Hand-over after the visit to a hosting company with several server rooms.

Their technicians walk from rack to rack and need a rugged, notebook-style portable KVM console: a folding screen, keyboard and touchpad with the switch for eight servers built in, and no computer inside. We would make 300 a year.

**Where it goes.** It works on a pull-out shelf in a 19 inch rack, 450 mm clear between the posts. Shut, it must fit two rack units, 88.9 mm, and be no deeper than 380 mm over everything. The rooms are dusty and run at 5 to 40 °C; it must not draw room air through itself, and must run and charge over that range.

**Carrying.** One gloved hand, 25 mm of finger room across a 90 mm palm, 8 kg at most. The grip must hold four times the console's weight. It gets stood on end between racks, and its corners get knocked.

**Using it.** A 17 inch class screen, 1920 x 1080, that opens to at least 120 degrees and stays at any angle. A keyboard with number pad, letter keys at 17 mm pitch or more. One press picks a server.

**Connections.** Their server adapters send RGB with sync on green over three twisted pairs, and keyboard and mouse data over the fourth, to an RJ45 plug, through up to 30 m of cable. Mains is 100 to 240 V by an ordinary C13 cord, earthed, to IEC 62368-1. They want 5 hours without mains from a battery below 100 Wh, so that it can fly, and a battery change that leaves the rest of the console shut.

**Money.** Works cost 1,500 euros. Tools may cost 30,000 euros in all, and no single one more than 6,000. We are a metalworking shop with a small rubber press and an electronics bench; two fitters with hand tools build everything.

**Design reasoning**

**Fitting between the posts**

The rack sets the plan. A keyboard with number pad at 19.2 mm pitch is 379 mm wide. With a 108 mm touchpad beside it the row would be 487 mm, and the posts leave 450. So the touchpad goes in front of the keyboard and the server buttons behind it. That gives a case of 433 x 299.5 mm, and 5 mm of rubber on each side makes 443.

Height is a sum: 65 mm for the base on its feet, a 2 mm gap, a 13 mm lid and 3 mm of rubber on the lid, 83 mm together. The base has 47.5 mm between floor and deck, enough for a 30 mm high mains supply and for the inlet.

**A case without a big tool**

A die-cast base breaks the tool limit. Milling the base from solid starts from 433 x 299.5 x 61 mm of aluminium, about 21 kg, for a console that may weigh 8. A box folded entirely from 2.5 mm sheet is cheap, but a tapped M3 hole in it has five turns of thread, and the corners take the knocks.

I build the case from simple pieces instead. A tray of 2.5 mm 5052 sheet with two bends makes floor, front and rear. The side walls are sawn from a 6063 profile. Four profile posts stand in the corners and give the corner screws 6 mm of thread. The deck is milled from 12 mm 6061 plate to 11 mm, because it must take threads in its edge, the hinges on top, and keyboard, touchpad and buttons in pockets from below. The pockets leave a 3 mm skin, 2.5 over the buttons and 1.5 round the touchpad.

The corners are EPDM bumpers that also form the feet. They are compression moulded, since such a mould is cheap enough for 1,200 pieces a year. Shoulder screws hold them: the shoulder stops the head when the rubber is squeezed by a fifth, and the head ends 2 mm below the surface.

**A lid that stays put**

The lid is a bezel milled from 12 mm plate, closed by a 1.5 mm sheet back with ten embossed ribs. The bought 17.3 inch panel lies between two foam frames that touch only its rim, both squeezed by 30%. Eight rubber buffers hold it edgewise.

I estimate the lid at 1.9 kg with its centre 135 mm from the hinge axis: 1.9 x 9.81 x 0.135 = 2.5 N m. A prop gives only fixed angles, so I use friction. One pair of rubbing faces is too weak: 2 faces x 440 N x 0.1 x 4.5 mm = 0.4 N m. I stack four washers that turn with the shaft and three plates that stand still. With the shaft's collar that makes eight faces and 1.6 N m a hinge, 3.2 N m for the pair. Four disc springs supply the 440 N and take up wear, and a lock nut sets them.

A hardened 2.5 mm dowel keeps the plates from turning. The washers sit on ground flats of the shaft. These fits set how far the lid rocks, so the plates' holes are reamed and the washers' flats broached. At 135 degrees a step in the bezel meets the hinge base.

A spring-loaded latch at the front hooks 2 mm under a stainless catch. Its ramp lets the lid shut without a finger on it.

**One gloved hand**

Console and handle load first: about 7.0 kg, so 4 x 7.0 x 9.81 = 275 N; I design for 280. A rigid bow with the same finger room would pass every knock straight into the front wall. I choose a strap: a 0.8 mm spring-steel strip in rubber, with a slot at each end round a peg. At rest it stands 36.5 mm out, with 29.5 mm of finger room in the middle but only about 19 at the ends of a 90 mm palm. When lifted, each end slides 6 mm and the strap bows further, to more than 30 mm of finger room by my estimate. The strip is weakest across a slot: (18 - 6.4) x 0.8 = 9.3 mm². At about 25 degrees to the wall each end pulls 140 / sin 25° = 330 N, which is 36 MPa. Bending where the strip leaves the handle block comes on top and governs.

Carried like this, the console is naturally set down on its rear. The rear bumpers and four rear feet stand 5 mm out, and the rocker switches, sunk on a plate behind the wall, only 2.6.

**Mains, battery and eight ports**

Eight shielded RJ45 jacks sit at 22 mm pitch in the rear wall, on one board. Each has its own button, so picking a server takes one press; five more buttons work the screen menu and power. Silicone caps stand on ordinary tactile switches, flush with the deck.

Panel, screen controller, keyboard, touchpad, supply, charger and battery are bought. At 300 a year none of them is worth developing. A pack of 6.8 Ah would hold 98 Wh, but its cells may usually be charged only up to 45 °C. I estimate the pack at 10 °C above the room, so charging would stop in rooms above 35 °C. I choose cells of 3 Ah that may be charged up to 60 °C, and set the thermistor's limit at 55 °C; in a room at 40 °C the pack reaches 40 + 10 = 50 °C. Two rows of four such cells give 14.4 V x 6 Ah = 86 Wh; at 15 W that is 5.8 hours before losses. It lies in a sheet bay behind a door in the floor with two screws.

Mains and low-voltage leads share one case. A flame-retardant ABS hood therefore covers inlet, mains switch and the supply's mains terminals. It is printed, as a mould for 300 pieces won't pay. Earth goes to a stud on the floor and on to supply, deck and lid; toothed washers bond the side walls, switch plate, door and lid back.

There is no fan. The 15 W leave through the aluminium case, and so must the losses of supply and charger while the pack charges.

**Putting it together**

Standoffs, stud and nuts are clinched, and the hinge arms, hinge dowels and latch pins are pressed. Hand tools can't do this, so the metal shop does it on a bench press before the pieces reach the fitters.

The fitters build two halves.

1. Base: take the tray with standoffs and stud already pressed in, screw on the handle, then add side walls, supply, battery bay, posts and bumpers. The switches snap in from the rear; inlet, boards and hood follow from above.
2. Top: stack the hinges and set their torque, and screw them to the deck. Fit buttons, keyboard and touchpad from below, then build the lid onto the hinges: bezel, panel, latch, back, guards.
3. Plug the top into the base, lower it in and screw it through the walls. Rear feet, battery and door come last.

**Against the brief**

- Width between posts, 450 mm: met, 443 over the bumpers.
- Height, 88.9 mm: met, 83. Depth, 380 mm: met, 341 over the handle.
- Mass, 8 kg: estimated at 7.0, to be weighed.
- Finger room, 25 mm: missed at rest, 19 at the palm's ends. The strap must bow further out; the depth limit leaves 39 mm for that.
- Finger room when lifted and four times the weight: to be tested. The strip's bend at the mouth of each handle block is the place to watch; its stress must be worked out first.
- Standing on end: to be tested; the rear bumpers and rear feet lie either side of the estimated centre of mass. Knocks on corners: to be tested; I claim no drop height.
- Screen size and resolution: met, 17.3 inches and 1920 x 1080. Opening, 120 degrees: met, 135.
- Holding any angle: 3.2 N m against 2.5 by sum, to be tested. It still holds at 80% of the set torque; below that the hinge cover must be prised off to reset the nut. The fits leave about 0.6 degrees of play, 3 mm at the lid's far edge.
- Key pitch, 17 mm: met, 19 at the least. One press for each server: met.
- RJ45 and C14 connections: met. Picture, keyboard and mouse over 30 m: to be tested, once the KVM board's circuit is designed; it isn't in the model yet. The ports are not isolated, so console and servers must share one bonded room, with shielded cable; the buyer has yet to confirm both.
- Mains voltage: met, the supply takes 90 to 264 V. IEC 62368-1: to be tested.
- Five hours: 5.8 x 0.92 = 5.3 estimated, with 8% for losses, to be tested. A pack that has lost more than 6% of its capacity with age falls short, and a new one may at 5 °C. This stays open: the load must come down, or the buyer be asked whether five hours is meant for a new, warm pack. Below 100 Wh: met, 86.
- Battery change: met, through its own door.
- 5 to 40 °C: running is to be tested, and so is charging in a room at 40 °C. By estimate the pack then reaches 50 °C, 5 below the thermistor's limit; a heat sum with the charging losses must back that.
- No room air drawn in: met, there is no fan. No water seal is claimed.
- Works cost and tools: not costed; quotes must be added up against all three limits before release. Folded sheet, sawn profiles, printed covers and bought units serve the aim; the shaped tools are mainly three profile dies and six rubber moulds.
- Hand tools: met for the fitters. The clinched standoffs, stud and nuts, the pressed hinge pieces and the latch pins need a bench press, and reach them already pressed by the metal shop. The rest of the mechanical assembly is screwed, snapped, stuck or pushed in by hand.

design.py (build123d, millimetres) builds the pieces and their assembly, and ends with product, the parts list, where each made piece names the folder of its shop programs. Its other words: bodies: what moves as one, the first standing still; joins: how the copies of a body hold; joints: a tree, each at 0 in the pose drawn; after: joints that move first; holds_by: the pair that keeps a setting, or hand, or load; flexible: thin and springy; stops: copies that meet at the end of a range; springs: their two ends; cables: drawn only; order: each copy with the way it comes from, and how far; show: about six seconds of the product at work; in_place: wound, tied or threaded where it sits; yearly: how many are made in a year; spec: the ratings, loads, sizes and flows of such a product; tools: tool points with their payload; tolerances: datums, sizes and fits that matter, by piece. Part 1 of 2:

FILE: design.py
"""Rugged notebook-style KVM console: 17.3 inch screen, keyboard, touchpad and eight RJ45 ports."""
import math

from build123d import *

# Case
WIDTH, DEPTH, CORNER, WALL = 433, 299.5, 10, 2.5
SIDE, REAR = WIDTH / 2, DEPTH / 2
FOOT, TOP, DECK_T, SKIN, DECK_CHAMFER = 4, 65, 11, 3, 0.6
FLOOR, WALL_TOP, UNDER = FOOT + WALL, TOP - WALL, TOP - DECK_T
FIT, NEST = 0.2, 0.25  # play of loose fits, and on each side where a bent piece nests on a milled one
SCREW_Z, FRONT_SCREWS, SIDE_SCREWS = 57.5, (-170, -48, 48, 170), (-129, -9, 97)
LINE_Z, LEDGE, LEDGE_TOP = 38, 20, 11
FLOOR_SCREWS = [(s * (SIDE - 15), y) for s in (-1, 1) for y in (-100, 0, 100)]
POST_WING, POST_T, POST_STEP, POST_HEAD, SOCKET_D, SOCKET_Z = 25, 8.5, 50, 18, 7, 55
SOCKET_DEEP = 4.5  # blind, so that the case stays shut
PROUD, BUMPER_WING, BUMPER_H, BUMPER_FLAT, BUMPER_SCREW, BUMPER_Z = 5, 30, 40, 6, 19.5, 17.5
GROOVES, GROOVE_W, GROOVE_DEEP = (10.5, 19.5, 28.5), 3, 1.2
# Shoulder screws squeeze the rubber round them by a fifth: shoulder across and long, head across and high
BUMPER_SHOULDER, GUARD_SHOULDER, SQUEEZED = (4.5, 2, 8, 1), (4, 1, 7.5, 0.8), 0.8
REAR_FOOT_D = 15  # with the rear bumpers, these feet carry the case when it is set down from its handle
# Handle
HANDLE_Z, GRIP_H, BLOCK_X, BLOCK_L, BLOCK_H, BLOCK_FLARE, BLOCK_T, RIBBED = 35, 35, 97, 65, 39, 3, 14.5, 24
STRIP_W, STRIP_T, STRIP_END, STRIP_OFF, STRIP_RISE, STRIP_ANGLE = 18, 0.8, 128, 5.6, 27, 23
PEG_X, PEG_D, SLIDE, BLOCK_SCREW = 14, 6, 6, 14
BLOCK_POCKET = (12, 0, 44, STRIP_W + 1, 3.2, STRIP_OFF + STRIP_T + 0.3)
# Deck
KEY_X, KEY_Y, KEYS_AT, KEY_GAP = 19.2, 19, 30.5, 1.8
KEY_ROWS = [[0.75] + [1] * 12 + [-2] + [1] * 5, [0.75] + [1] * 12 + [2] + [1] * 5,  # widths in pitches; minus: no key
            [1.25] + [1] * 12 + [1.5] + [1] * 4, [1.5] + [1] * 11 + [2.25] + [1] * 4,
            [2] + [1] * 10 + [1.75] + [1] * 5, [0.75] + [1] * 3 + [5] + [1] * 7 + [2, 1]]
KEYS_W, KEYS_D, KEY_TRAVEL = sum(KEY_ROWS[1]) * KEY_X, len(KEY_ROWS) * KEY_Y, 2
PAD_AT, PAD_W, PAD_D, PAD_SUNK = (-61, -88.5), 108, 73, 1.5
BUTTON_Y, BUTTON_W, BUTTON_D, BUTTON_TRAVEL, LAMP_D = 116, 11, 13, 0.3, 2
BUTTON_FREE = 0.5  # over a button's brim, so that a tall switch isn't held down
BUTTONS = [(-163 + 25 * i, BUTTON_Y) for i in range(8)] + [(82 + 20 * i, BUTTON_Y) for i in range(5)]
LAMPS = [(x - 9, y + 4) for x, y in BUTTONS[:8]] + [(112, BUTTON_Y - 5)]
TRIM, TRIM_TOP, TRIM_SCREWS = (0, 132, 194, 9, 2.2), TOP + 1.5, (-50, 50)
BUTTON_BOARD = (0, 117.75, 360, 35, 2)
BUTTON_SCREWS = [(x, 104) for x in (-176, -100, -25, 47, 112, 176)] + [(x, 131) for x in (-138, -66, 6, 92, 160)]
PLATE_T, PLATE_SCREWS = 1.5, [(x, y) for x in (-199, -66, 66, 199) for y in (-35, 95)] + [(PAD_AT[0], -133)]
PLATE_SLOTS = [(-40, KEYS_AT), PAD_AT]  # for the leads of keyboard and touchpad
FOAM, FOAM_T, FOAM_R, FOAM_GAP = (90, 30), 4, 2, 2.9
DECK_FOAM = [(x, KEYS_AT + y) for x in (-140, 0, 140) for y in (-42, 42)] + [(PAD_AT[0], PAD_AT[1] + y) for y in (-20, 20)]  # under the outer rows
CATCH_W, CATCH_LIP, CATCH_BACK, CATCH_SILL, CATCH_UNDER = 38, 3.5, 8.5, 57.5, TOP - 1.7
CATCH_SCREWS = [(x, -134) for x in (-12, 12)]
# Pockets and windows: x, y, width, depth, corner radius and, if blind, the height of the floor
DECK_POCKETS = [(0, KEYS_AT, KEYS_W + 10, KEYS_D + 7, 3.5, TOP - SKIN), (*PAD_AT, PAD_W + 6, PAD_D + 6, 3.5, TOP - PAD_SUNK),
                (-2, 117, 350, 19, 3.5, TOP - SKIN + BUTTON_FREE), (-162, -88, 78, 94, 6.5, TOP - SKIN),
                (50, -84, 96, 86, 6.5, TOP - SKIN), (153, -88, 96, 94, 6.5, TOP - SKIN)]
DECK_WINDOWS = [(0, KEYS_AT, KEYS_W + 1, KEYS_D + 1, 2.2), (*PAD_AT, PAD_W, PAD_D, 2.2)]  # round corners
CATCH_NOTCH = (0, -REAR, CATCH_W + 4.4, 2 * CATCH_BACK, 2.2)
BUTTON_WINDOW = (BUTTON_W + 0.6, BUTTON_D + 0.6, 3.3)
# Lid, drawn shut with its screen side on z = 0
OPEN, WIDE_OPEN, LID_GAP, LID_T, BACK_T, LIP = 104.5, 135, 2, 13, 1.5, 1.5
BEZEL_T, REBATE, HEEL, BEZEL_CHAMFER = LID_T - BACK_T, BACK_T + NEST, 2, 1
SCREEN = (0, -12.75, 384, 216, 2.2)  # the window's corners are round
PANEL = (398.1, 232.8, 5.8)  # the outline of a standard 17.3 inch notebook panel (N173HGE)
# The panel is held by its rim alone, between two foam frames that are squeezed by 30%, and edgewise by rubber buffers
PANEL_Z, GASKET_T, CUSHION_T, GASKET_WINDOW = LIP + 0.7, 1, 5, (SCREEN[2] + 1, SCREEN[3] + 1, FOAM_R)
BUFFER, BUFFER_T, BUFFER_X, PANEL_GAP = (12, 6), 2, 175, 1.6
RIBS, RIB_Y, RIB_W, RIB_L, RIB_H = [35 * i - 157.5 for i in range(10)], -9, 10, 250, 2  # embossed in the back
PADS, PAD_DIA, PAD_SEAT = [(s * (SIDE - 12), 15 - REAR) for s in (-1, 1)], 12, 0.7
EDGE_Z, EDGE_TOP, EDGE_SIDE = 4.5, (-160, -55, 55, 160), (-112, -9, 94)
GUARD_WING, GUARD_PROUD, GUARD_Z, GUARD_T, GUARD_W = 50, 3, 7, 3, 16
GUARD_SCREWS, HINGE_GUARD_SCREWS = [(28, 8.5), (8.5, 28)], [(8.5, 17), (8.5, 40)]
BACK_SCREWS = [(x, 124) for x in (-70, 70)]
LATCH_W, LATCH_Y, LATCH_Z, LATCH_SWING, HOOK, OVERLAP = 36, 5 - REAR, 10, 14.7, 8, 2
LATCH_FLOOR, LATCH_PLAY, PIN_D, PIN_L, PIN_IN = 5.5, 0.5, 3, 12, 7
SPRING_Y, SPRING_Z, SPRING_D, SPRING_WIRE, SPRING_L = LATCH_Y + 8.5, 2, 5, 0.5, 6.5
# Hinges, drawn about their own axis
HINGES, AXIS_IN, AXIS_UP, COVER_L, COVER_R, COVER_T = (-129.5, 129.5), 7, 7.5, 50, 7.5, 1.2
AXIS_Y, AXIS_H = REAR - AXIS_IN, LID_GAP + AXIS_UP
NOTCHES = [(x, REAR, COVER_L + 3, 32, 2.2) for x in HINGES]  # round corners
LUG_X, LUG_T, TAIL_T, DISC_R, BASE_END, BASE_T, SNAP_W, SNAP_H = 9.5, 12, 5, 6, -1.5, 3.3, 0.8, 1.3
STOP_OUT, STOP_OFF, TAIL_BACK = 11, 0.5, 8.5  # the stop stays 3.5 inside the rubber at the rear
FOOT_SCREW, LUG_SCREWS = (1.5, -2.5), [(12.5, -2.5), (18.5, -2.5)]
JOURNAL, STEM, FLATS, NECK, SQUARE, SHAFT_TIP, THREAD_END = 7, 6, 4.8, 8, 5, -9.5, 1
DOWEL_AT, DOWEL_D, DOWEL_L, DOWEL_IN = (3.5, -6.7), 2.5, 12, 5.5  # a hardened dowel keys the friction plates to the base
DOWEL_SEAT = DOWEL_D - 0.02  # reamed under size, as its press fit alone retains the dowel
EYE_PLAY, STEM_PLAY, DOWEL_PLAY = 0.01, 0.03, 0.01  # together they leave the lid 0.6 degrees of backlash
COLLAR_X, COLLAR_T, ARM_X, ARM_W, ARM_L, ARM_T, ARM_SCREWS = LUG_X + LUG_T, 2, 27, 14, 30, 3.5, (-8.5, -24)
ARM_SEAT, WASHER_T, PLATES, DISC_H, BARB = BEZEL_T - FIT - ARM_T, 1, 3, 0.75, 0.5
ARM_TOP, KNUCKLE, EYE_R = ARM_SEAT + ARM_T - AXIS_UP, 5, STEM / 2 + 0.1
# The display's lead is laid into a notch of the deck, bends at four diameters, and twists freely along the axis as far as its clip
LEAD_D, LEAD_R, BUSH_D, CLIP_L, CLIP_H, LID_CLIP_X, DECK_CLIP_X = 3.5, 14, 8, 8, 5.5, 50, 76
CABLE_X, LEAD_X, EARTH_X = LEAD_R - COVER_L / 2, LID_CLIP_X - CLIP_L / 2 - LEAD_R, -188
STUD_AT, DECK_EARTH, LID_EARTH, LUG_H, WASHER_H, TEETH_H = (182, 116), (-160, 141), (-179, 116), 0.8, 0.5, 0.4
PANEL_POCKET = (*SCREEN[:2], PANEL[0] + 2 * PANEL_GAP, PANEL[1] + 2 * PANEL_GAP, 3.2, LIP)
LIGHTENING = [(0, 129.5, 120, 35, 6.5, AXIS_UP - CLIP_H), *[(x, -135.5, 90, 19, 6.5, LIP) for x in (-107.5, 107.5)],
              *[(x, y, 16, 87, 6.5, LIP) for x in (-204, 204) for y in (-60.5, 42.5)]]
BEZEL_POCKETS = [(0, -143, LATCH_W + 1, 30, 2.2, LATCH_FLOOR), (*LID_EARTH, 20, 10, 3.2, ARM_SEAT),
                 (80, 142, 60, 10, 3.2, 3.2), (LEAD_X, 108, 8, 24, 3.2, 3.2), (-171, 142, 42, 10, 3.2, 3.2), (EARTH_X, 130, 8, 34, 3.2, 3.2),  # leads
                 *[(x, REAR, w, 2 * (AXIS_IN + STOP_OUT + 2), 3.2, AXIS_UP + STOP_OFF) for x, _, w, *_ in NOTCHES],  # the step that meets the stop
                 *[(x + 31.5, AXIS_Y, 23, 11, 3.2, 3.2) for x in HINGES],
                 *[(x + ARM_X + ARM_W / 2, 127, 18, 36, 3.2, ARM_SEAT) for x in HINGES]]
PIN_GROOVE, LATCH_NOTCH = (0, LATCH_Y, 51, PIN_D + 0.15, 1.3, LATCH_Z - PIN_D / 2 - 0.15), (0, -REAR, LATCH_W + 1, 8, 2.2)
# Inside the case
BOARD_T, BOARD_Z, KVM_BOARD = 1.6, FOOT + 10, (-92, 92, 196, 109.5, 2)
KVM_SCREWS = [(x, y) for x in (-185, 1) for y in (42, 135)] + [(-92, 42), (-92, 97)]
JACKS, JACK, JACK_MOUTH = [-169 + 22 * i for i in range(8)], (16.5, 15.75, 13.2), REAR - 0.5
JACK_HOLES = (12.7, 5.46, 3.25), (16.26, 8.89, 1.6)  # pegs and shield legs: apart, behind the mouth, diameter
CONTROLLER, CHARGER, SUPPLY = (48, 70, 60, 120), (145, -70, 60, 90), (140, 35, 97, 99, 30)
SUPPLY_SCREWS, SUPPLY_THREAD = [(SUPPLY[0], SUPPLY[1] + s * 27.5) for s in (-1, 1)], 5
INLET_X, INLET_Z, INLET_EARS, INLET_BODY = 155, 31, 40, (27, 31)
SWITCHES, SWITCH_PLATE, SWITCH_SCREWS = (104, 60), (82, INLET_Z, 90, 28, 3), (42, 82, 122)  # mains and 12 V
HOOD_T, HOOD_STEP, HOOD_LOW, HOOD_HIGH, HOOD_SCREWS = 1.6, 124, 39.5, 48.5, [(84.5, y) for y in (90, 130)]
BATTERY_Y, BATTERY, BAY_TAB, BAY_TAB_W = -70, (150, 77, 23), 7.5, 50
BAY_SCREWS = [(x, BATTERY_Y + y) for x in (-50, 50) for y in (-54, 54)]
HATCH = [(0, BATTERY_Y, BATTERY[0] + 3, BATTERY[1] + 3, 2), (0, BATTERY_Y, BATTERY[0] + 36, 30, 6)]  # with room for fingers and leads at the ends
DOOR_SCREWS = [(x, BATTERY_Y) for x in (-101, 101)]
# Tapped holes: thread, tap drill, depth of thread, depth drilled
M25, M3, M3_SHORT, M3_LUG, M4 = (2.5, 2.05, 7.5, 8.7), (3, 2.5, 7, 8.3), (3, 2.5, 5.6, 6.4), (3, 2.5, 4.2, 5), (4, 3.3, 8, 9.5)
CLEAR_25, CLEAR_3, CLEAR_4, SINK_3, CLINCH_HOLE = 2.9, 3.4, 4.5, 6.72, 4.2

UP, DOWN, LEFT, RIGHT, FRONT, BACK = (0, 0, 1), (0, 0, -1), (-1, 0, 0), (1, 0, 0), (0, -1, 0), (0, 1, 0)
ON_FLOOR, HANGING = (Align.CENTER, Align.CENTER, Align.MIN), (Align.CENTER, Align.CENTER, Align.MAX)


def on(point, way):
    """A place on a face that looks that way."""
    return Plane(origin=point, z_dir=way).location


def level(points, z, way=UP):
    return [on((x, y, z), way) for x, y in points]


def corners_of(x, y, w, d):
    return [(x + i * (w / 2 - 4), y + j * (d / 2 - 4)) for i in (-1, 1) for j in (-1, 1)]


def outline(inset=0, corner=CORNER):
    """The plan of case and lid, with its chamfered corners."""
    x, y, c = SIDE - inset, REAR - inset, corner - 2 * inset
    return [(c - x, -y), (x - c, -y), (x, c - y), (x, y - c), (x - c, y), (c - x, y), (-x, y - c), (-x, c - y)]


def prism(points, low, high, mode=Mode.ADD, plane=Plane.XY):
    return extrude(plane.offset(low) * Face(Wire.make_polygon(points)), high - low, dir=plane.z_dir, mode=mode)


def slab(x, y, w, d, r, low, high, mode=Mode.ADD):
    with BuildSketch(Plane.XY.offset(low)) as plan:
        with Locations((x, y)):
            RectangleRounded(w, d, r) if r else Rectangle(w, d)
    return extrude(plan.sketch, high - low, mode=mode)


def holes(places, d, depth):
    with Locations(*places):
        Cylinder(d / 2, depth, align=HANGING, mode=Mode.SUBTRACT)


def tapped(places, thread):
    holes(places, thread[0], thread[2])
    holes(places, thread[1], thread[3])


def countersunk(places, depth):
    holes(places, CLEAR_3, depth)
    with Locations(*places):
        Cone(0, SINK_3 / 2, SINK_3 / 2, align=HANGING, mode=Mode.SUBTRACT)


def shoulder_seats(places, thickness, shoulder):
    holes(places, shoulder[0], thickness)
    holes(places, shoulder[2] + 2 * FIT, thickness - shoulder[1] / SQUEEZED)


CORNERS = [Pos(i * SIDE, j * REAR) * Rot(0, 0, 90 * k) for k, (i, j) in enumerate([(-1, -1), (1, -1), (1, 1), (-1, 1)])]
WALL_AT, FEET_AT = ([on((x, s * REAR, SCREW_Z), (0, s, 0)) for x in FRONT_SCREWS] for s in (-1, 1))
SIDE_AT = {s: [on((s * SIDE, y, SCREW_Z), (s, 0, 0)) for y in SIDE_SCREWS] for s in (-1, 1)}
WING_AT = [on((BUMPER_SCREW, 0, BUMPER_Z), FRONT), on((0, BUMPER_SCREW, BUMPER_Z), LEFT)]
BUMPER_AT = [corner * wing for corner in CORNERS for wing in WING_AT]
BLOCKS = [Pos(s * BLOCK_X, -REAR, HANDLE_Z) * Rot(0, 90 - 90 * s, 0) for s in (-1, 1)]
BLOCK_AT = [on((PEG_X, 0, z), BACK) for z in (-BLOCK_SCREW, BLOCK_SCREW)]
HANDLE_AT = [block * place * Pos(0, 0, WALL) for block in BLOCKS for place in BLOCK_AT]
INLET_AT = [on((INLET_X + s * INLET_EARS / 2, REAR, INLET_Z), BACK) for s in (-1, 1)]
SWITCH_AT = [on((x, REAR, INLET_Z), BACK) for x in SWITCH_SCREWS]
FLOOR_AT, MOUNTS_AT = (level(points, FOOT, DOWN) for points in (FLOOR_SCREWS, SUPPLY_SCREWS + BAY_SCREWS))
DOOR_AT, TRAY_SUNK = level(DOOR_SCREWS, FOOT - WALL, DOWN), WALL_AT + FLOOR_AT + MOUNTS_AT + SWITCH_AT + INLET_AT
STANDOFFS = KVM_SCREWS + corners_of(*CONTROLLER) + corners_of(*CHARGER) + HOOD_SCREWS
HINGE_SCREWS = [(x + dx, AXIS_Y + dy) for x in HINGES for dx, dy in (FOOT_SCREW, *LUG_SCREWS)]
CABLE_HOLES = [(x + CABLE_X, AXIS_Y) for x in HINGES]
TRIM_AT = [(x, TRIM[1]) for x in TRIM_SCREWS]
ARM_AT = [(x + ARM_X + ARM_W / 2, AXIS_Y + y) for x in HINGES for y in ARM_SCREWS]
EDGE_AT = [on((x, -REAR, EDGE_Z), FRONT) for x in EDGE_TOP] + [on((s * SIDE, y, EDGE_Z), (s, 0, 0)) for s in (-1, 1) for y in EDGE_SIDE]
GUARD_AT = [(s * (SIDE - a), t * (REAR - b)) for s in (-1, 1) for t, screws in ((-1, GUARD_SCREWS), (1, HINGE_GUARD_SCREWS)) for a, b in screws]
BUFFER_AT = ([Plane((s * PANEL_POCKET[2] / 2, y, PANEL_Z + 3), BACK, (-s, 0, 0)).location for s in (-1, 1) for y in EDGE_SIDE[::2]]
             + [Plane((x, SCREEN[1] + s * PANEL_POCKET[3] / 2, PANEL_Z + 3), RIGHT, (0, -s, 0)).location for s in (-1, 1) for x in (-BUFFER_X, BUFFER_X)])
PIN_AT = [on((s * LATCH_W / 2, LATCH_Y, LATCH_Z), (s, 0, 0)) for s in (-1, 1)]


def sunk(places, depth):
    return [place * Pos(0, 0, -depth) for place in places]


def make_tray():
    with BuildPart() as tray:
        for inset, mode in ((0, Mode.ADD), (WALL, Mode.SUBTRACT)):
            with BuildSketch(Plane.YZ) as section:
                with Locations((0, FOOT + inset)):
                    Rectangle(DEPTH - 2 * inset, WALL_TOP - FOOT, align=(Align.CENTER, Align.MIN))
                fillet(section.vertices().group_by(Axis.Y)[0], 2 * WALL - inset)
            extrude(amount=SIDE - CORNER, both=True, mode=mode)
        with BuildSketch(Plane.XZ.offset(-REAR)):  # RJ45 jacks, C14 inlet and switches
            with Locations(*[(x, BOARD_Z + BOARD_T + JACK[2] / 2) for x in JACKS]):
                Rectangle(JACK[0] + 0.8, JACK[2] + 0.8)
            with Locations((INLET_X, INLET_Z)):
                RectangleRounded(INLET_BODY[0] + 0.5, INLET_BODY[1] + 0.5, 1)
            with Locations(*[(x, INLET_Z) for x in SWITCHES]):
                RectangleRounded(22.5, 16.5, 1)
        extrude(amount=WALL, mode=Mode.SUBTRACT)
        slab(*CATCH_NOTCH[:4], 0, CATCH_SILL, TOP, Mode.SUBTRACT)
        for opening in HATCH:
            slab(*opening, FOOT, FLOOR, Mode.SUBTRACT)
        countersunk(TRAY_SUNK, WALL)
        holes(BUMPER_AT + FEET_AT, CLEAR_3, WALL)
        holes(HANDLE_AT, CLEAR_4, WALL)
        holes(level(STANDOFFS + DOOR_SCREWS, FLOOR), CLINCH_HOLE, WALL)
        holes(level([STUD_AT], FLOOR), 4, WALL)
    return tray.part


def side_section(side):
    step = CORNER - FIT
    points = [(0, FOOT), (step, FOOT), (step, FLOOR), (LEDGE, FLOOR), (LEDGE, LEDGE_TOP), (step - WALL, LEDGE_TOP), (step - WALL, FLOOR),
              (WALL, FLOOR), (WALL, WALL_TOP), (0, WALL_TOP), (0, LINE_Z + 0.5), (0.5, LINE_Z), (0, LINE_Z - 0.5)]
    return [(side * (SIDE - a), z) for a, z in points]


def make_side_wall(side):
    with BuildPart() as wall:
        prism(side_section(side), CORNER - REAR, REAR - CORNER, plane=Plane.XZ)
        countersunk(SIDE_AT[side], WALL)
        holes(BUMPER_AT, CLEAR_3, WALL)
        holes(level(FLOOR_SCREWS, LEDGE_TOP), 3, LEDGE_TOP - FLOOR)  # M3
    return wall.part


POST_HALF = [(CORNER - FIT, FIT), (CORNER - FIT, WALL), (POST_WING, WALL), (POST_WING, POST_T), (POST_T + 4, POST_T)]
POST_SECTION = POST_HALF + [(b, a) for a, b in reversed(POST_HALF)]
SOCKET_AT = on((CORNER / 2, CORNER / 2, SOCKET_Z), (-1, -1, 0))


def make_corner_post():
    with BuildPart() as post:
        prism(POST_SECTION, LEDGE_TOP + 0.5, WALL_TOP - 2 * FIT)
        prism([(POST_HEAD, 0), (2 * POST_WING, 0), (0, 2 * POST_WING), (0, POST_HEAD)], POST_STEP, TOP, Mode.SUBTRACT)  # clears the deck
        holes(sunk(WING_AT, WALL), 3, POST_T - WALL)  # M3
        holes([SOCKET_AT], SOCKET_D, SOCKET_DEEP)
    return post.part


def corner_plan(proud, flat, wing):
    """The outside of a rubber corner, from the end of one wing to the end of the other."""
    return [(-proud, wing), (-proud, flat), (flat, -proud), (wing, -proud)]

def make_bumper():
    with BuildPart() as bumper:
        prism(corner_plan(PROUD, BUMPER_FLAT, BUMPER_WING) + [(BUMPER_WING, CORNER), (CORNER, BUMPER_WING)], 0, BUMPER_H)
        prism(corner_plan(0, CORNER, 2 * BUMPER_WING), FOOT, BUMPER_H, Mode.SUBTRACT)
        for end, radius in ((-1, 16), (0, 3.5)):
            fillet([e for e in bumper.edges().group_by(Axis.Z)[end] if max(e.center().X, e.center().Y) > BUMPER_WING - 1], radius)
        outside = [f for f in bumper.faces() if f.normal_at().dot(Vector(-1, -1, 0)) > 0.9]
        fillet([e for f in outside for e in f.edges() if e.length < BUMPER_H - 1], 3)
        root = corner_plan(PROUD - GROOVE_DEEP, BUMPER_FLAT + GROOVE_DEEP / 2, BUMPER_WING)
        for z in GROOVES:
            prism(root + [(BUMPER_WING, -CORNER), (-CORNER, -CORNER), (-CORNER, BUMPER_WING)], z - GROOVE_W / 2, z + GROOVE_W / 2, Mode.SUBTRACT)
        shoulder_seats(sunk(WING_AT, -PROUD), PROUD, BUMPER_SHOULDER)
    return bumper.part

def make_handle_strip():
    slope = STRIP_RISE + 8.3
    knee = slope / math.tan(math.radians(STRIP_ANGLE))
    with BuildPart() as strip:
        with BuildSketch():
            with BuildLine():
                FilletPolyline((-STRIP_END, -STRIP_OFF), (-knee, -STRIP_OFF), (0, -STRIP_OFF - slope), (knee, -STRIP_OFF), (STRIP_END, -STRIP_OFF), radius=(70, 96, 70))
                offset(amount=STRIP_T, side=Side.RIGHT)
            make_face()
        extrude(amount=STRIP_W / 2, both=True)
        with BuildSketch(Plane.XZ):  # the ends slide on the blocks' pegs
            with GridLocations(2 * (BLOCK_X + PEG_X) + SLIDE, 0, 2, 1):
                SlotCenterToCenter(SLIDE, PEG_D + 0.4)
        extrude(amount=BLOCK_T, mode=Mode.SUBTRACT)
    return strip.part


def make_handle_grip():
    outer, inner = [(0, 36.5), (44, 27), (68, 19), (BLOCK_X - 1, 13.5)], [(0, 29.5), (44, 19.5), (68, 10), (BLOCK_X - 1, 0)]
    with BuildPart() as grip:
        with BuildSketch():
            with BuildLine():
                faces = [Spline([(-x, -y) for x, y in half[:0:-1]] + [(x, -y) for x, y in half]) for half in (outer, inner)]
                for end in (0, 1):
                    Line(faces[0] @ end, faces[1] @ end)
            make_face()
        extrude(amount=GRIP_H / 2, both=True)
        fillet(grip.edges().filter_by(GeomType.BSPLINE), 2.5)
        add(make_handle_strip(), mode=Mode.SUBTRACT)
    return grip.part


def block_section():
    face = lambda x: x / 8 - BLOCK_T
    ribs = [(x + dx, face(x + dx) + dy) for x in range(3, RIBBED, 4) for dx, dy in ((-0.9, 0), (0, 0.7), (0.9, 0))]
    return [(BLOCK_L, 0), (0, 0), (0, 1 - BLOCK_T), (1, face(1)), *ribs, (RIBBED + 3, face(RIBBED + 3)), (BLOCK_L - 1.5, -4), (BLOCK_L, -2.5)]


def make_handle_block():
    with BuildPart() as block:
        prism(block_section(), -BLOCK_H, BLOCK_H)
        wide = BLOCK_H / 2 + BLOCK_L * math.tan(math.radians(BLOCK_FLARE))
        prism([(0, -BLOCK_H / 2), (BLOCK_L, -wide), (BLOCK_L, wide), (0, BLOCK_H / 2)], 0, BLOCK_T, Mode.INTERSECT, Plane.XZ)
        with BuildSketch(Plane.XZ):  # room for the strip round a peg
            with Locations(BLOCK_POCKET[:2]):
                RectangleRounded(*BLOCK_POCKET[2:5])
            with Locations((PEG_X, 0)):
                Circle(PEG_D / 2, mode=Mode.SUBTRACT)
        extrude(amount=BLOCK_POCKET[5], mode=Mode.SUBTRACT)
        tapped(BLOCK_AT, M4)
    return block.part


DECK_HOLES = (HINGE_SCREWS, CLEAR_3), (CABLE_HOLES, BUSH_D)
DECK_BODY = outline(WALL + NEST, POST_HEAD + 1)
DECK_UNDER_AT = level(PLATE_SCREWS + BUTTON_SCREWS + CATCH_SCREWS + [DECK_EARTH], UNDER, DOWN)
DECK_EDGE_AT = sunk(WALL_AT + FEET_AT + SIDE_AT[-1] + SIDE_AT[1], WALL + NEST)


def make_deck():
    with BuildPart() as deck:
        prism(outline(), WALL_TOP, TOP)
        chamfer(deck.edges().group_by(Axis.Z)[-1], DECK_CHAMFER)
        prism(DECK_BODY, UNDER, WALL_TOP)
        for pocket in DECK_POCKETS:
            slab(*pocket[:5], UNDER, pocket[5], Mode.SUBTRACT)
        for window in DECK_WINDOWS + [CATCH_NOTCH] + [(*at, *BUTTON_WINDOW) for at in BUTTONS]:
            slab(*window, UNDER, TOP, Mode.SUBTRACT)
        slab(*TRIM, TRIM_TOP - WALL, TOP, Mode.SUBTRACT)
        tapped(DECK_EDGE_AT + DECK_UNDER_AT + level(TRIM_AT, TRIM_TOP - WALL), M3)
        for points, d in (*DECK_HOLES, (LAMPS, LAMP_D)):
            holes(level(points, TOP), d, DECK_T)
        for x, _ in CABLE_HOLES:  # open to the rear, for finished leads
            slab(x, REAR, BUSH_D, 2 * AXIS_IN, 0, UNDER, TOP, Mode.SUBTRACT)
    return deck.part


def make_trim_strip():
    with BuildPart() as trim:
        slab(*TRIM[:2], TRIM[2] - 0.4, TRIM[3] - 0.4, 2, TRIM_TOP - WALL, TRIM_TOP)
        countersunk(level(TRIM_AT, TRIM_TOP), WALL)
    return trim.part


CATCH_FRONT, CATCH_END, CATCH_LOW = WALL + 0.3 - REAR, CATCH_SCREWS[0][1] + 5, UNDER - 4
CATCH_THROAT, CATCH_RISER = CATCH_LIP + OVERLAP + 0.8 - REAR, CATCH_BACK - FIT - REAR


def make_catch():
    lip = CATCH_LIP - REAR
    with BuildPart() as catch:
        prism([(CATCH_FRONT, CATCH_LOW), (CATCH_FRONT, CATCH_SILL), (CATCH_THROAT, CATCH_SILL), (CATCH_THROAT, CATCH_UNDER), (lip, CATCH_UNDER), (lip, TOP),
               (CATCH_RISER, TOP), (CATCH_RISER, UNDER), (CATCH_END, UNDER), (CATCH_END, CATCH_LOW)], -CATCH_W / 2, CATCH_W / 2, plane=Plane.YZ)
        holes(level(CATCH_SCREWS, UNDER), CLEAR_3, UNDER - CATCH_LOW)
    return catch.part


def make_keyboard_plate():
    x, y = PAD_AT[0], PLATE_SCREWS[-1][1] - 5
    with BuildPart() as plate:
        with BuildSketch(Plane.XY.offset(UNDER - PLATE_T)) as plan:
            Polygon((-204, -40), (x - 46, -40), (x - 46, y + 15), (x - 30, y), (x + 30, y), (x + 46, y + 15), (x + 46, -40),
                    (204, -40), (204, 99.5), (-204, 99.5), align=None)
            fillet(plan.vertices(), 4)
            with Locations(*PLATE_SLOTS):
                SlotOverall(30, 10, mode=Mode.SUBTRACT)
        extrude(amount=PLATE_T)
        holes(level(PLATE_SCREWS, UNDER), CLEAR_3, PLATE_T)
    return plate.part


def make_foam_pad():
    with BuildPart() as pad:
        slab(0, 0, *FOAM, FOAM_R, 0, FOAM_T)
    return pad.part


CAP_Z, CAP_BRIM = TOP - SKIN - 2, TOP - SKIN


def make_button():
    with BuildPart() as button:
        slab(0, 0, BUTTON_W + 2, BUTTON_D + 2, 4, CAP_Z, CAP_BRIM)
        slab(0, 0, BUTTON_W, BUTTON_D, 3, CAP_BRIM, TOP)
        fillet(button.edges().group_by(Axis.Z)[-1], 0.5)
        holes(level([(0, 0)], CAP_BRIM), 3.3, CAP_BRIM - CAP_Z)  # grips the switch's stem
    return button.part


def make_board(plan, screws):
    with BuildPart() as board:
        slab(*plan, 0, BOARD_T)
        holes(level(screws, BOARD_T), 3.2, BOARD_T)
    return board.part


def make_kvm_board():
    with BuildPart() as board:
        add(make_board(KVM_BOARD, KVM_SCREWS))
        for apart, behind, d in JACK_HOLES:
            holes(level([(x + s * apart / 2, JACK_MOUTH - behind) for x in JACKS for s in (-1, 1)], BOARD_T), d, BOARD_T)
    return board.part


def make_button_board():
    return make_board(BUTTON_BOARD, BUTTON_SCREWS)


def make_switch_plate():  # sinks the rockers, so that they clear the floor when the case stands on its rear
    with BuildPart() as plate:
        with BuildSketch(Plane.XZ.offset(WALL - REAR)):
            with Locations(SWITCH_PLATE[:2]):
                RectangleRounded(*SWITCH_PLATE[2:])
            with Locations(*[(x, INLET_Z) for x in SWITCHES]):
                Rectangle(19.2, 12.9, mode=Mode.SUBTRACT)
        extrude(amount=PLATE_T)
        holes(sunk(SWITCH_AT, WALL), CLINCH_HOLE, PLATE_T)
    return plate.part


AC_Y, DC_Y = (SUPPLY[1] + s * SUPPLY[3] / 2 for s in (1, -1))


def make_mains_hood():  # shuts inlet, mains switch and the supply's terminals off from all other leads, and from drips
    left, right = (SUPPLY[0] + s * (SUPPLY[2] / 2 + 1) for s in (-1, 1))
    front, rear, low = AC_Y - 6, REAR - WALL - PLATE_T - FIT, FLOOR + 0.5
    arch = lambda t: [(left - t, low), (right + t, low), (right + t, HOOD_HIGH + t), (HOOD_STEP - t, HOOD_HIGH + t), (HOOD_STEP - t, HOOD_LOW + t), (left - t, HOOD_LOW + t)]
    with BuildPart() as hood:
        prism(arch(HOOD_T), -rear, -front, plane=Plane.XZ)
        prism(arch(0), -rear, -front - HOOD_T, Mode.SUBTRACT, Plane.XZ)
        slab(SUPPLY[0], front, right - left, 2 * HOOD_T, 0, low, FLOOR + SUPPLY[4] + 0.5, Mode.SUBTRACT)
        slab(left - HOOD_T - 4, (front + rear) / 2 - 2, 8, rear - front - 4, 0, BOARD_Z, BOARD_Z + HOOD_T)
        slab(left, rear, 4 * HOOD_T, 18, 0, low, low + 5, Mode.SUBTRACT)  # for the deck's earth lead
        holes(level(HOOD_SCREWS, BOARD_Z + HOOD_T), CLEAR_3, HOOD_T)
    return hood.part


BAY_ROOF = FOOT + BATTERY[2] + FOAM_GAP


def channel(way, half, low, foot=0):
    """The section of a bent channel under the bay's roof, open downward, with or without feet."""
    upright, roof = (Align.CENTER, Align.MIN), BAY_ROOF - low
    with BuildSketch(Plane(origin=(0, BATTERY_Y, low), x_dir=Vector(UP).cross(Vector(way)), z_dir=way)) as section:
        Rectangle(2 * (half + PLATE_T), roof + PLATE_T, align=upright)
        if foot:
            Rectangle(2 * foot, PLATE_T, align=upright)
        Rectangle(2 * half, roof, align=upright, mode=Mode.SUBTRACT)
        for x, y, r in [(half, roof, 1), (half + PLATE_T, roof + PLATE_T, 2)] + [(half, 0, 2), (half + PLATE_T, PLATE_T, 1)] * (foot > 0):
            fillet([v for v in section.vertices() if math.dist((abs(v.X), v.Y), (x, y)) < 0.01], r * PLATE_T)
    return section.sketch


def make_battery_bay():
    with BuildPart() as bay:
        extrude(channel(RIGHT, BATTERY[1] / 2 + 0.5, FLOOR, BAY_SCREWS[1][1] - BATTERY_Y + 6), BATTERY[0] / 2 - 2, both=True)
        extrude(channel(FRONT, BATTERY[0] / 2 + 0.5, BAY_ROOF - BAY_TAB), BAY_TAB_W / 2, both=True)  # tabs hold the pack endwise
        holes(level(BAY_SCREWS, FLOOR + PLATE_T), CLINCH_HOLE, PLATE_T)
    return bay.part


def make_battery_door():
    with BuildPart() as door:
        slab(0, BATTERY_Y, 2 * DOOR_SCREWS[1][0] + 14, BATTERY[1] + 12, 5, FOOT - WALL, FOOT)
        countersunk(DOOR_AT, WALL)
    return door.part


BEZEL_BODY = [(x, y + REBATE if y > REAR - REBATE - 0.01 else y) for x, y in outline(REBATE)]
BEZEL_BODY[4:6] = outline()[4:6]


def make_bezel():
    with BuildPart() as bezel:
        prism(BEZEL_BODY, LIP, BEZEL_T)
        chamfer(bezel.edges().group_by(Axis.Z)[-1], BEZEL_CHAMFER)  # clears the back's bends
        prism(outline(), 0, LIP)
        prism([(REAR - HEEL, 0), (REAR, 0), (REAR, HEEL)], -SIDE, SIDE, Mode.SUBTRACT, Plane.YZ)  # swings clear of the deck
        for window in [SCREEN, LATCH_NOTCH] + NOTCHES:
            slab(*window, 0, BEZEL_T, Mode.SUBTRACT)
        for pocket in [PANEL_POCKET, *LIGHTENING, *BEZEL_POCKETS, PIN_GROOVE]:
            slab(*pocket, BEZEL_T, Mode.SUBTRACT)
        holes(level([(0, SPRING_Y)], LATCH_FLOOR), SPRING_D + 0.5, LATCH_FLOOR - SPRING_Z)
        holes(level(PADS, 0, DOWN), PAD_DIA + 0.4, PAD_SEAT)
        tapped(sunk(EDGE_AT, REBATE) + level(GUARD_AT + BACK_SCREWS, BEZEL_T), M25)
        tapped(level(ARM_AT + [LID_EARTH], ARM_SEAT), M3_SHORT)
    return bezel.part


OPEN_CORNER = 2 * BACK_T + 0.5
BACK_NOTCHES = [(x, y, w, 2 * (AXIS_IN + STOP_OUT + 1), 5) for x, y, w, *_ in NOTCHES] + [(0, -REAR, LATCH_W + 1, 20, 1)]


def make_lid_back(ribs=RIBS):
    with BuildPart() as back:
        slab(0, 0, WIDTH, DEPTH, 0, LIP + FIT, LID_T)
        fillet(back.edges().group_by(Axis.Z)[-1].sort_by(Axis.Y)[:3], 2 * BACK_T)
        faces = back.faces()
        offset(amount=-BACK_T, openings=[faces.sort_by(Axis.Z)[0], faces.sort_by(Axis.Y)[-1]])
        for corner in CORNERS:  # open corners, under the guards
            notch = Face(Wire.make_polygon([(0, 0), (CORNER, 0), (CORNER, OPEN_CORNER), (OPEN_CORNER, CORNER), (0, CORNER)]))
            extrude(corner * notch, LID_T, dir=UP, mode=Mode.SUBTRACT)
        for notch in BACK_NOTCHES:
            slab(*notch, 0, LID_T, Mode.SUBTRACT)
        holes(EDGE_AT + level(GUARD_AT + BACK_SCREWS, LID_T), CLEAR_25, BACK_T)
        for x in ribs:
            for z, mode in ((LID_T, Mode.ADD), (BEZEL_T, Mode.SUBTRACT)):
                with BuildSketch(Plane.XY.offset(z)):
                    with Locations((x, RIB_Y)):
                        SlotOverall(RIB_L + 2 * RIB_H, RIB_W + 2 * RIB_H, rotation=90)
                extrude(amount=RIB_H, taper=45, mode=mode)
    return back.part


def make_foam_frame(thickness):  # the gasket before the panel's rim, and the cushion behind it
    with BuildPart() as frame:
        slab(*SCREEN[:2], *PANEL[:2], FOAM_R, 0, thickness)
        slab(*SCREEN[:2], *GASKET_WINDOW, 0, thickness, Mode.SUBTRACT)
    return frame.part


def make_panel_buffer():
    with BuildPart() as buffer:
        slab(0, 0, *BUFFER, FOAM_R, 0, BUFFER_T)
    return buffer.part


def guard(plan, screws):
    with BuildPart() as rubber:
        prism(plan, GUARD_Z, LID_T + GUARD_T)
        fillet(rubber.edges().group_by(Axis.Z)[-1], 1.5)
        prism(corner_plan(0, CORNER, 2 * GUARD_WING), GUARD_Z, LID_T, Mode.SUBTRACT)
        shoulder_seats(level(screws, LID_T + GUARD_T), GUARD_T, GUARD_SHOULDER)
    return rubber.part


GUARD_PLAN = corner_plan(GUARD_PROUD, CORNER - 1.3, GUARD_WING)


def make_lid_guard():
    return guard(GUARD_PLAN + [(GUARD_WING, GUARD_W), (GUARD_W + 6, GUARD_W), (GUARD_W, GUARD_W + 6), (GUARD_W, GUARD_WING)], GUARD_SCREWS)


def make_hinge_guard(side):
    with BuildPart() as rubber:
        add(guard(GUARD_PLAN[:2] + [(5.7, 0), (CORNER - 1, 0), (GUARD_W, 7), (GUARD_W, GUARD_WING)], HINGE_GUARD_SCREWS))
        prism([(0, LID_T - 1), (4, LID_T + GUARD_T), (0, LID_T + GUARD_T)], -GUARD_PROUD, GUARD_W, Mode.SUBTRACT, Plane.YZ)  # swings clear of the deck
        if side < 0:
            mirror(about=Plane(origin=(0, 0, 0), z_dir=(1, -1, 0)), mode=Mode.REPLACE)
    return rubber.part

HOOK_IN, HOOK_TIP, HOOK_LEDGE, RAMP, NOSE_R = 3 - REAR, CATCH_LIP + OVERLAP - REAR, CATCH_UNDER - LATCH_PLAY - TOP - LID_GAP, 3, 2
FINGER, BOSS_Y, BOSS_Z, TAIL_Y, TAIL_Z = -REAR - 4, LATCH_Y + 3.5, LATCH_Z - 3.5, LATCH_Y + 12, LATCH_Z - 1.5
NAIL_Y, NAIL_Z = FINGER + 1, LATCH_Z - 1.5  # the tab's edge turns down, so that a fingertip stays under it when it tilts


def make_latch():
    with BuildPart() as latch:
        prism([(-REAR, -HOOK), (HOOK_TIP - RAMP, -HOOK), (HOOK_TIP, RAMP - HOOK), (HOOK_TIP, HOOK_LEDGE), (HOOK_IN, HOOK_LEDGE), (HOOK_IN, BOSS_Z),
               (BOSS_Y, BOSS_Z), (BOSS_Y, TAIL_Z), (TAIL_Y, TAIL_Z), (TAIL_Y, BEZEL_T), (BOSS_Y, BEZEL_T), (BOSS_Y, LID_T),
               (FINGER, LID_T), (FINGER, NAIL_Z), (NAIL_Y, NAIL_Z), (NAIL_Y, LATCH_Z), (-REAR, LATCH_Z)], -LATCH_W / 2, LATCH_W / 2, plane=Plane.YZ)
        fillet(latch.edges().filter_by(Axis.X).group_by(Axis.Z)[0].sort_by(Axis.Y)[0], NOSE_R)
        holes(PIN_AT, PIN_D, PIN_IN)
    return latch.part

def make_latch_spring():  # the room that the coil takes
    with BuildPart() as spring:
        Cylinder(SPRING_D / 2, SPRING_L, align=ON_FLOOR)
        Hole(SPRING_D / 2 - SPRING_WIRE)
    return spring.part


DOWEL = on((LUG_X, *DOWEL_AT), LEFT)


def lug_sketch(tail=False):
    """The lug of the hinge base: a step in the back of the bezel comes to rest on its tail."""
    lean = math.radians(WIDE_OPEN - 90)
    stop = lambda out: (out * math.sin(lean) + STOP_OFF * math.cos(lean), out * math.cos(lean) - STOP_OFF * math.sin(lean))
    with BuildSketch() as lug:
        Circle(DISC_R)
        Rectangle(2 * DISC_R, AXIS_H, align=(Align.CENTER, Align.MAX))
        if tail:
            tip, over = stop(STOP_OUT), TAIL_BACK - DISC_R
            Polygon(stop(0), (DISC_R, -AXIS_H), (TAIL_BACK, over - AXIS_H), (TAIL_BACK, sum(tip) - TAIL_BACK), tip, align=None)
            fillet(lug.vertices().sort_by_distance((*stop(DISC_R), 0))[0], 2.5)
    return lug.sketch


def make_hinge_base():  # its foot ends short of the nut, which takes a ring spanner
    with BuildPart() as base:
        extrude(Plane.YZ.offset(LUG_X) * lug_sketch(), LUG_T - TAIL_T, dir=RIGHT)
        extrude(Plane.YZ.offset(COLLAR_X) * lug_sketch(tail=True), TAIL_T, dir=LEFT)
        slab((BASE_END + LUG_X) / 2, -DISC_R / 2, LUG_X - BASE_END, DISC_R, 0, -AXIS_H, BASE_T - AXIS_H)
        for s in (-1, 1):  # ledges for the cover's barbs
            slab(0, s * 2 * DISC_R, 2 * COLLAR_X, 2 * (DISC_R + SNAP_W), 0, -AXIS_H, SNAP_H - AXIS_H, Mode.SUBTRACT)
        holes([on((COLLAR_X, 0, 0), RIGHT)], JOURNAL, LUG_T)
        holes([DOWEL], DOWEL_SEAT, DOWEL_IN)
        holes([DOWEL], DOWEL_D - 0.15, DOWEL_IN + 0.6)
        holes(level([FOOT_SCREW], -AXIS_H, DOWN), 3, BASE_T)  # M3
        tapped(level(LUG_SCREWS, -AXIS_H, DOWN), M3_LUG)
    return base.part


JOURNAL_X, HEAD, TIP_CHAMFER, HEAD_CHAMFER = LUG_X + 0.4, SQUARE + 0.02, 0.7, 0.4
SHAFT_STEPS = [(SHAFT_TIP, THREAD_END, STEM), (THREAD_END, JOURNAL_X, STEM - STEM_PLAY), (JOURNAL_X, COLLAR_X, JOURNAL - 0.04),
               (COLLAR_X, COLLAR_X + COLLAR_T, 2 * DISC_R), (COLLAR_X + COLLAR_T, ARM_X, NECK)]


def make_hinge_shaft():
    with BuildPart() as shaft:
        for start, end, d in SHAFT_STEPS:
            with Locations(on((start, 0, 0), RIGHT)):
                Cylinder(d / 2, end - start, align=ON_FLOOR)
        chamfer(shaft.edges().sort_by(Axis.X)[0], TIP_CHAMFER)
        with Locations(*[((SHAFT_TIP + JOURNAL_X) / 2, 0, s * (FLATS + STEM) / 2) for s in (-1, 1)]):  # flats drive the washers
            Box(JOURNAL_X - SHAFT_TIP, STEM, STEM, mode=Mode.SUBTRACT)
        slab(ARM_X + ARM_W / 2, 0, ARM_W, HEAD, 0, -HEAD / 2, HEAD / 2)  # square, pressed into the arm
        chamfer(shaft.edges().group_by(Axis.X)[-1], HEAD_CHAMFER)
    return shaft.part


def make_hinge_arm():
    with BuildPart() as arm:
        prism([(KNUCKLE, -ARM_TOP), (KNUCKLE, ARM_TOP), (-ARM_L, ARM_TOP), (-ARM_L, ARM_TOP - ARM_T), (-KNUCKLE, ARM_TOP - ARM_T), (-KNUCKLE, -ARM_TOP)],
              ARM_X, ARM_X + ARM_W, plane=Plane.YZ)
        Box(4 * ARM_X, SQUARE, SQUARE, mode=Mode.SUBTRACT)
        countersunk(level([(ARM_X + ARM_W / 2, y) for y in ARM_SCREWS], ARM_TOP), ARM_T)
    return arm.part


def make_friction_washer(flats=FLATS + EYE_PLAY):  # turns with the shaft
    with BuildPart() as washer:
        with BuildSketch() as eye:
            Circle(EYE_R)
            Rectangle(2 * STEM, flats, mode=Mode.INTERSECT)
        Cylinder(DISC_R, WASHER_T, align=ON_FLOOR)
        extrude(eye.sketch, WASHER_T, mode=Mode.SUBTRACT)
    return washer.part


def make_friction_plate(stock=0):  # its ear sits on the dowel
    with BuildPart() as plate:
        with BuildSketch():
            Circle(DISC_R)
            SlotCenterPoint(Vector(DOWEL_AT) / 2, DOWEL_AT, 2 * DOWEL_D)
            Circle(STEM / 2 - stock, mode=Mode.SUBTRACT)
            with Locations(DOWEL_AT):
                Circle((DOWEL_D + DOWEL_PLAY) / 2 - stock, mode=Mode.SUBTRACT)
        extrude(amount=WASHER_T)
    return plate.part


def make_hinge_cover():
    inside, slot = COVER_R - COVER_T, NECK + 0.8
    with BuildPart() as cover:
        slab(0, 0, COVER_L, 2 * COVER_R, 0, -AXIS_H, COVER_R)
        fillet(cover.edges().filter_by(Axis.X).group_by(Axis.Z)[-1], 5)
        offset(amount=-COVER_T, openings=cover.faces().sort_by(Axis.Z)[0])
        with BuildSketch(Plane.YZ):  # for the shaft at one end and the cable at the other
            with Locations((0, -AXIS_H)):
                SlotCenterToCenter(2 * AXIS_H, slot, rotation=90)
        extrude(amount=COVER_L, both=True, mode=Mode.SUBTRACT)
        slab(COLLAR_X, COVER_R, 2 * TAIL_T + 0.6, 2 * COVER_R - slot, 0, -AXIS_H, COVER_R, Mode.SUBTRACT)  # for the stop
        slab(CABLE_X, AXIS_IN - 0.5, BUSH_D - 0.6, 1, 0, 0.3 - WALL - AXIS_H, -AXIS_H)  # shuts the deck's notch
        for s in (-1, 1):  # barbs snap under the lug's ledges; the cover is prised off to set the friction
            edge, top = DISC_R - BARB, SNAP_H - 0.1 - AXIS_H
            prism([(s * inside, -AXIS_H), (s * edge, top - 0.3), (s * edge, top), (s * inside, top)], LUG_X + 0.5, COLLAR_X - TAIL_T - 0.5, plane=Plane.YZ)
    return cover.part


# Bought parts


def screw(d, length, head, high, kind, shoulder=(0, 0)):
    """ISO 10642 (sunk), ISO 7380 (button), ISO 4762 (cap) or a wafer head on a shoulder."""
    with BuildPart() as part:
        Cylinder(d / 2, length, align=HANGING)
        if kind == "sunk":
            Cone(0, head / 2, head / 2, align=HANGING)
        else:
            with Locations((0, 0, shoulder[1])):
                Cylinder(head / 2, high, align=ON_FLOOR)
                if kind == "wafer":
                    Cylinder(shoulder[0] / 2, shoulder[1], align=HANGING)
            fillet(part.edges().sort_by(Axis.Z)[-1], high * {"button": 0.85, "wafer": 0.4, "cap": 0.1}[kind])
        with BuildSketch(Plane.XY.offset(shoulder[1] + high)):
            RegularPolygon(d / 3, 6, major_radius=False)
        extrude(amount=-0.4 * d, mode=Mode.SUBTRACT)
    return part.part


def ring(bore, outside, high, low=0):  # also toothed washers, lugs, grooved pins and ribbed light pipes, without teeth, barrels, grooves and ribs
    with BuildPart() as part:
        with Locations((0, 0, low)):
            Cylinder(outside / 2, high - low, align=ON_FLOOR)
        if bore:
            Hole(bore / 2)
    return part.part


def nut(d, flats, high, collar=0):
    with BuildPart() as part:
        with BuildSketch():
            RegularPolygon(flats / 2, 6, major_radius=False)
        extrude(amount=high)
        Cylinder(0.45 * flats, high + collar, align=ON_FLOOR)
        Hole(d / 2)
    return part.part


def make_clinch_nut():
    with BuildPart() as part:
        add([ring(3, 6.3, 1.5), ring(3, CLINCH_HOLE, 0, -0.9)])
    return part.part


def make_cable_bush():
    with BuildPart() as bush:
        add([ring(BUSH_D - 1.2, BUSH_D - 0.06, 0, -DECK_T), ring(BUSH_D - 1.2, BUSH_D + 1.5, 0.8)])
        slab(0, -BUSH_D / 2, 1, BUSH_D, 0, -DECK_T, 1, Mode.SUBTRACT)
    return bush.part


def make_cable_clip():
    """Its lead runs along x."""
    with BuildPart() as clip:
        slab(0, 0, CLIP_L, CLIP_L, 0, 0, 1)
        slab(0, 0, CLIP_L, LEAD_D + 2, 0, 1, CLIP_H + 2.5)
        holes([on((CLIP_L / 2, 0, CLIP_H), RIGHT)], LEAD_D, CLIP_L)
        slab(0, 0, CLIP_L, LEAD_D - 1, 0, CLIP_H, 2 * CLIP_H, Mode.SUBTRACT)
    return clip.part


def make_rear_foot():
    with BuildPart() as foot:
        Cone(REAR_FOOT_D / 2, REAR_FOOT_D / 2 - 0.5, PROUD, align=ON_FLOOR)
        shoulder_seats(level([(0, 0)], PROUD), PROUD, BUMPER_SHOULDER)
    return foot.part


SUNK_TEETH = 0.3


def make_sunk_washer():  # lies in a countersink whose mouth is at z = 0; without its teeth
    with BuildPart() as washer:
        with BuildSketch(Plane.XZ):
            Polygon(*[(r, r - SINK_3 / 2 + up) for r, up in ((CLEAR_3 / 2, 0), (3, 0), (3, SUNK_TEETH), (CLEAR_3 / 2, SUNK_TEETH))], align=None)
        revolve()
    return washer.part


def make_disc_spring():  # 0.95 high when free; as set it gives 440 N
    with BuildPart() as disc:
        with BuildSketch(Plane.XZ):
            Polygon((3.1, DISC_H - 0.6), (DISC_R, 0), (DISC_R, 0.6), (3.1, DISC_H), align=None)
        revolve()
    return disc.part


def make_lid_pad():
    with BuildPart() as pad:
        Cone(5.05, PAD_DIA / 2, 3, align=HANGING)
    return pad.part


def key_places():
    """Middle and size of each key; the number pad's enter key comes last."""
    left, rear, keys = -KEYS_W / 2, KEYS_AT + KEYS_D / 2, []
    for row, widths in enumerate(KEY_ROWS):
        for i, w in enumerate(widths):
            if w > 0:
                keys.append((left + (sum(map(abs, widths[:i])) + w / 2) * KEY_X, rear - (row + 0.5) * KEY_Y, w * KEY_X - KEY_GAP, KEY_Y - KEY_GAP))
    return keys + [(-left - KEY_X / 2, rear - row * KEY_Y, KEY_X - KEY_GAP, 2 * KEY_Y - KEY_GAP) for row in (3, 5)]


KEY_TOP, UNIT_Z = TOP + 0.3, UNDER + FOAM_GAP


def make_keyboard():
    with BuildPart() as keyboard:
        slab(0, KEYS_AT, KEYS_W + 9, KEYS_D + 6, 3.5, UNIT_Z, TOP - SKIN)
        with BuildSketch(Plane.XY.offset(TOP - SKIN)):
            for x, y, w, d in key_places()[:-1]:
                with Locations((x, y)):
                    Rectangle(w, d)
        extrude(amount=KEY_TOP - TOP + SKIN, taper=6)
        x, y = 13.75 * KEY_X - KEYS_W / 2, key_places()[0][1]
        slab(x, y, 2 * KEY_X - KEY_GAP, KEY_Y - KEY_GAP, 0, TOP - SKIN, TOP - 0.5)
        holes(level([(x + 11.5 * i, y + 3) for i in (-1, 0, 1)], TOP), 3, 1.5)  # lock lamps
        slab(*key_places()[-1], 0, TOP - SKIN - 0.5 - KEY_TRAVEL, TOP, Mode.SUBTRACT)
    return keyboard.part


def make_enter_key():
    x, y, w, d = key_places()[-1]
    with BuildPart() as key:
        slab(x, y, w - 0.1, d - 0.1, 0, TOP - SKIN - 0.5, KEY_TOP)
    return key.part


def unit(*blocks):
    """A bought unit as blocks: x, y, width, depth, corner radius, bottom, top."""
    with BuildPart() as part:
        for block in blocks:
            slab(*block)
    return part.part


def make_module(x, y, w, d, high):
    with BuildPart() as module:
        add(make_board((x, y, w, d, 2), corners_of(x, y, w, d)))
        slab(x, y, w - 18, d - 18, 0, BOARD_T, high)
    return module.part


def make_supply():
    with BuildPart() as supply:
        slab(*SUPPLY[:4], 1, FLOOR, FLOOR + SUPPLY[4])
        holes(level(SUPPLY_SCREWS, FLOOR, DOWN), 3, SUPPLY_THREAD)
    return supply.part


def make_tact_switch():
    with BuildPart() as body:
        slab(0, 0, 6, 6, 0, UNDER, UNDER + 3.5)
        holes(level([(0, 0)], UNDER + 3.5), 3.6, 1 + BUTTON_TRAVEL)
    return body.part


def make_jack():  # without its contacts, pegs and shield legs
    """RJ45 (IEC 60603-7), its mouth on y = 0 and its latch slot on top."""
    sill = 2.6
    with BuildPart() as jack:
        slab(0, -JACK[1] / 2, *JACK[:2], 0, 0, JACK[2])
        for w, front, back, high in ((11.9, 0, 12, 6.8), (6.3, 0, 12, 8.3), (4.06, 0, 12, 9.9), (6.3, 2.4, 12, 9.9)):
            slab(0, -(front + back) / 2, w, back - front, 0, sill, sill + high, Mode.SUBTRACT)
    return jack.part


def make_jack_shield():
    """The jack's sheet shield; its fingers, on top and at both sides, press on the bare edges of the window."""
    with BuildPart() as shield:
        slab(0, -JACK[1] / 2, JACK[0] + 0.4, JACK[1], 0, 0, JACK[2] + 0.2)
        slab(0, -1.25, JACK[0] + 1.2, 1.5, 0, 4, 10)
        slab(0, -1.25, 10, 1.5, 0, JACK[2], JACK[2] + 0.6)
        slab(0, -JACK[1] / 2, *JACK[:2], 0, 0, JACK[2], Mode.SUBTRACT)
    return shield.part


INLET_FLANGE, INLET_DEEP = 3, 33
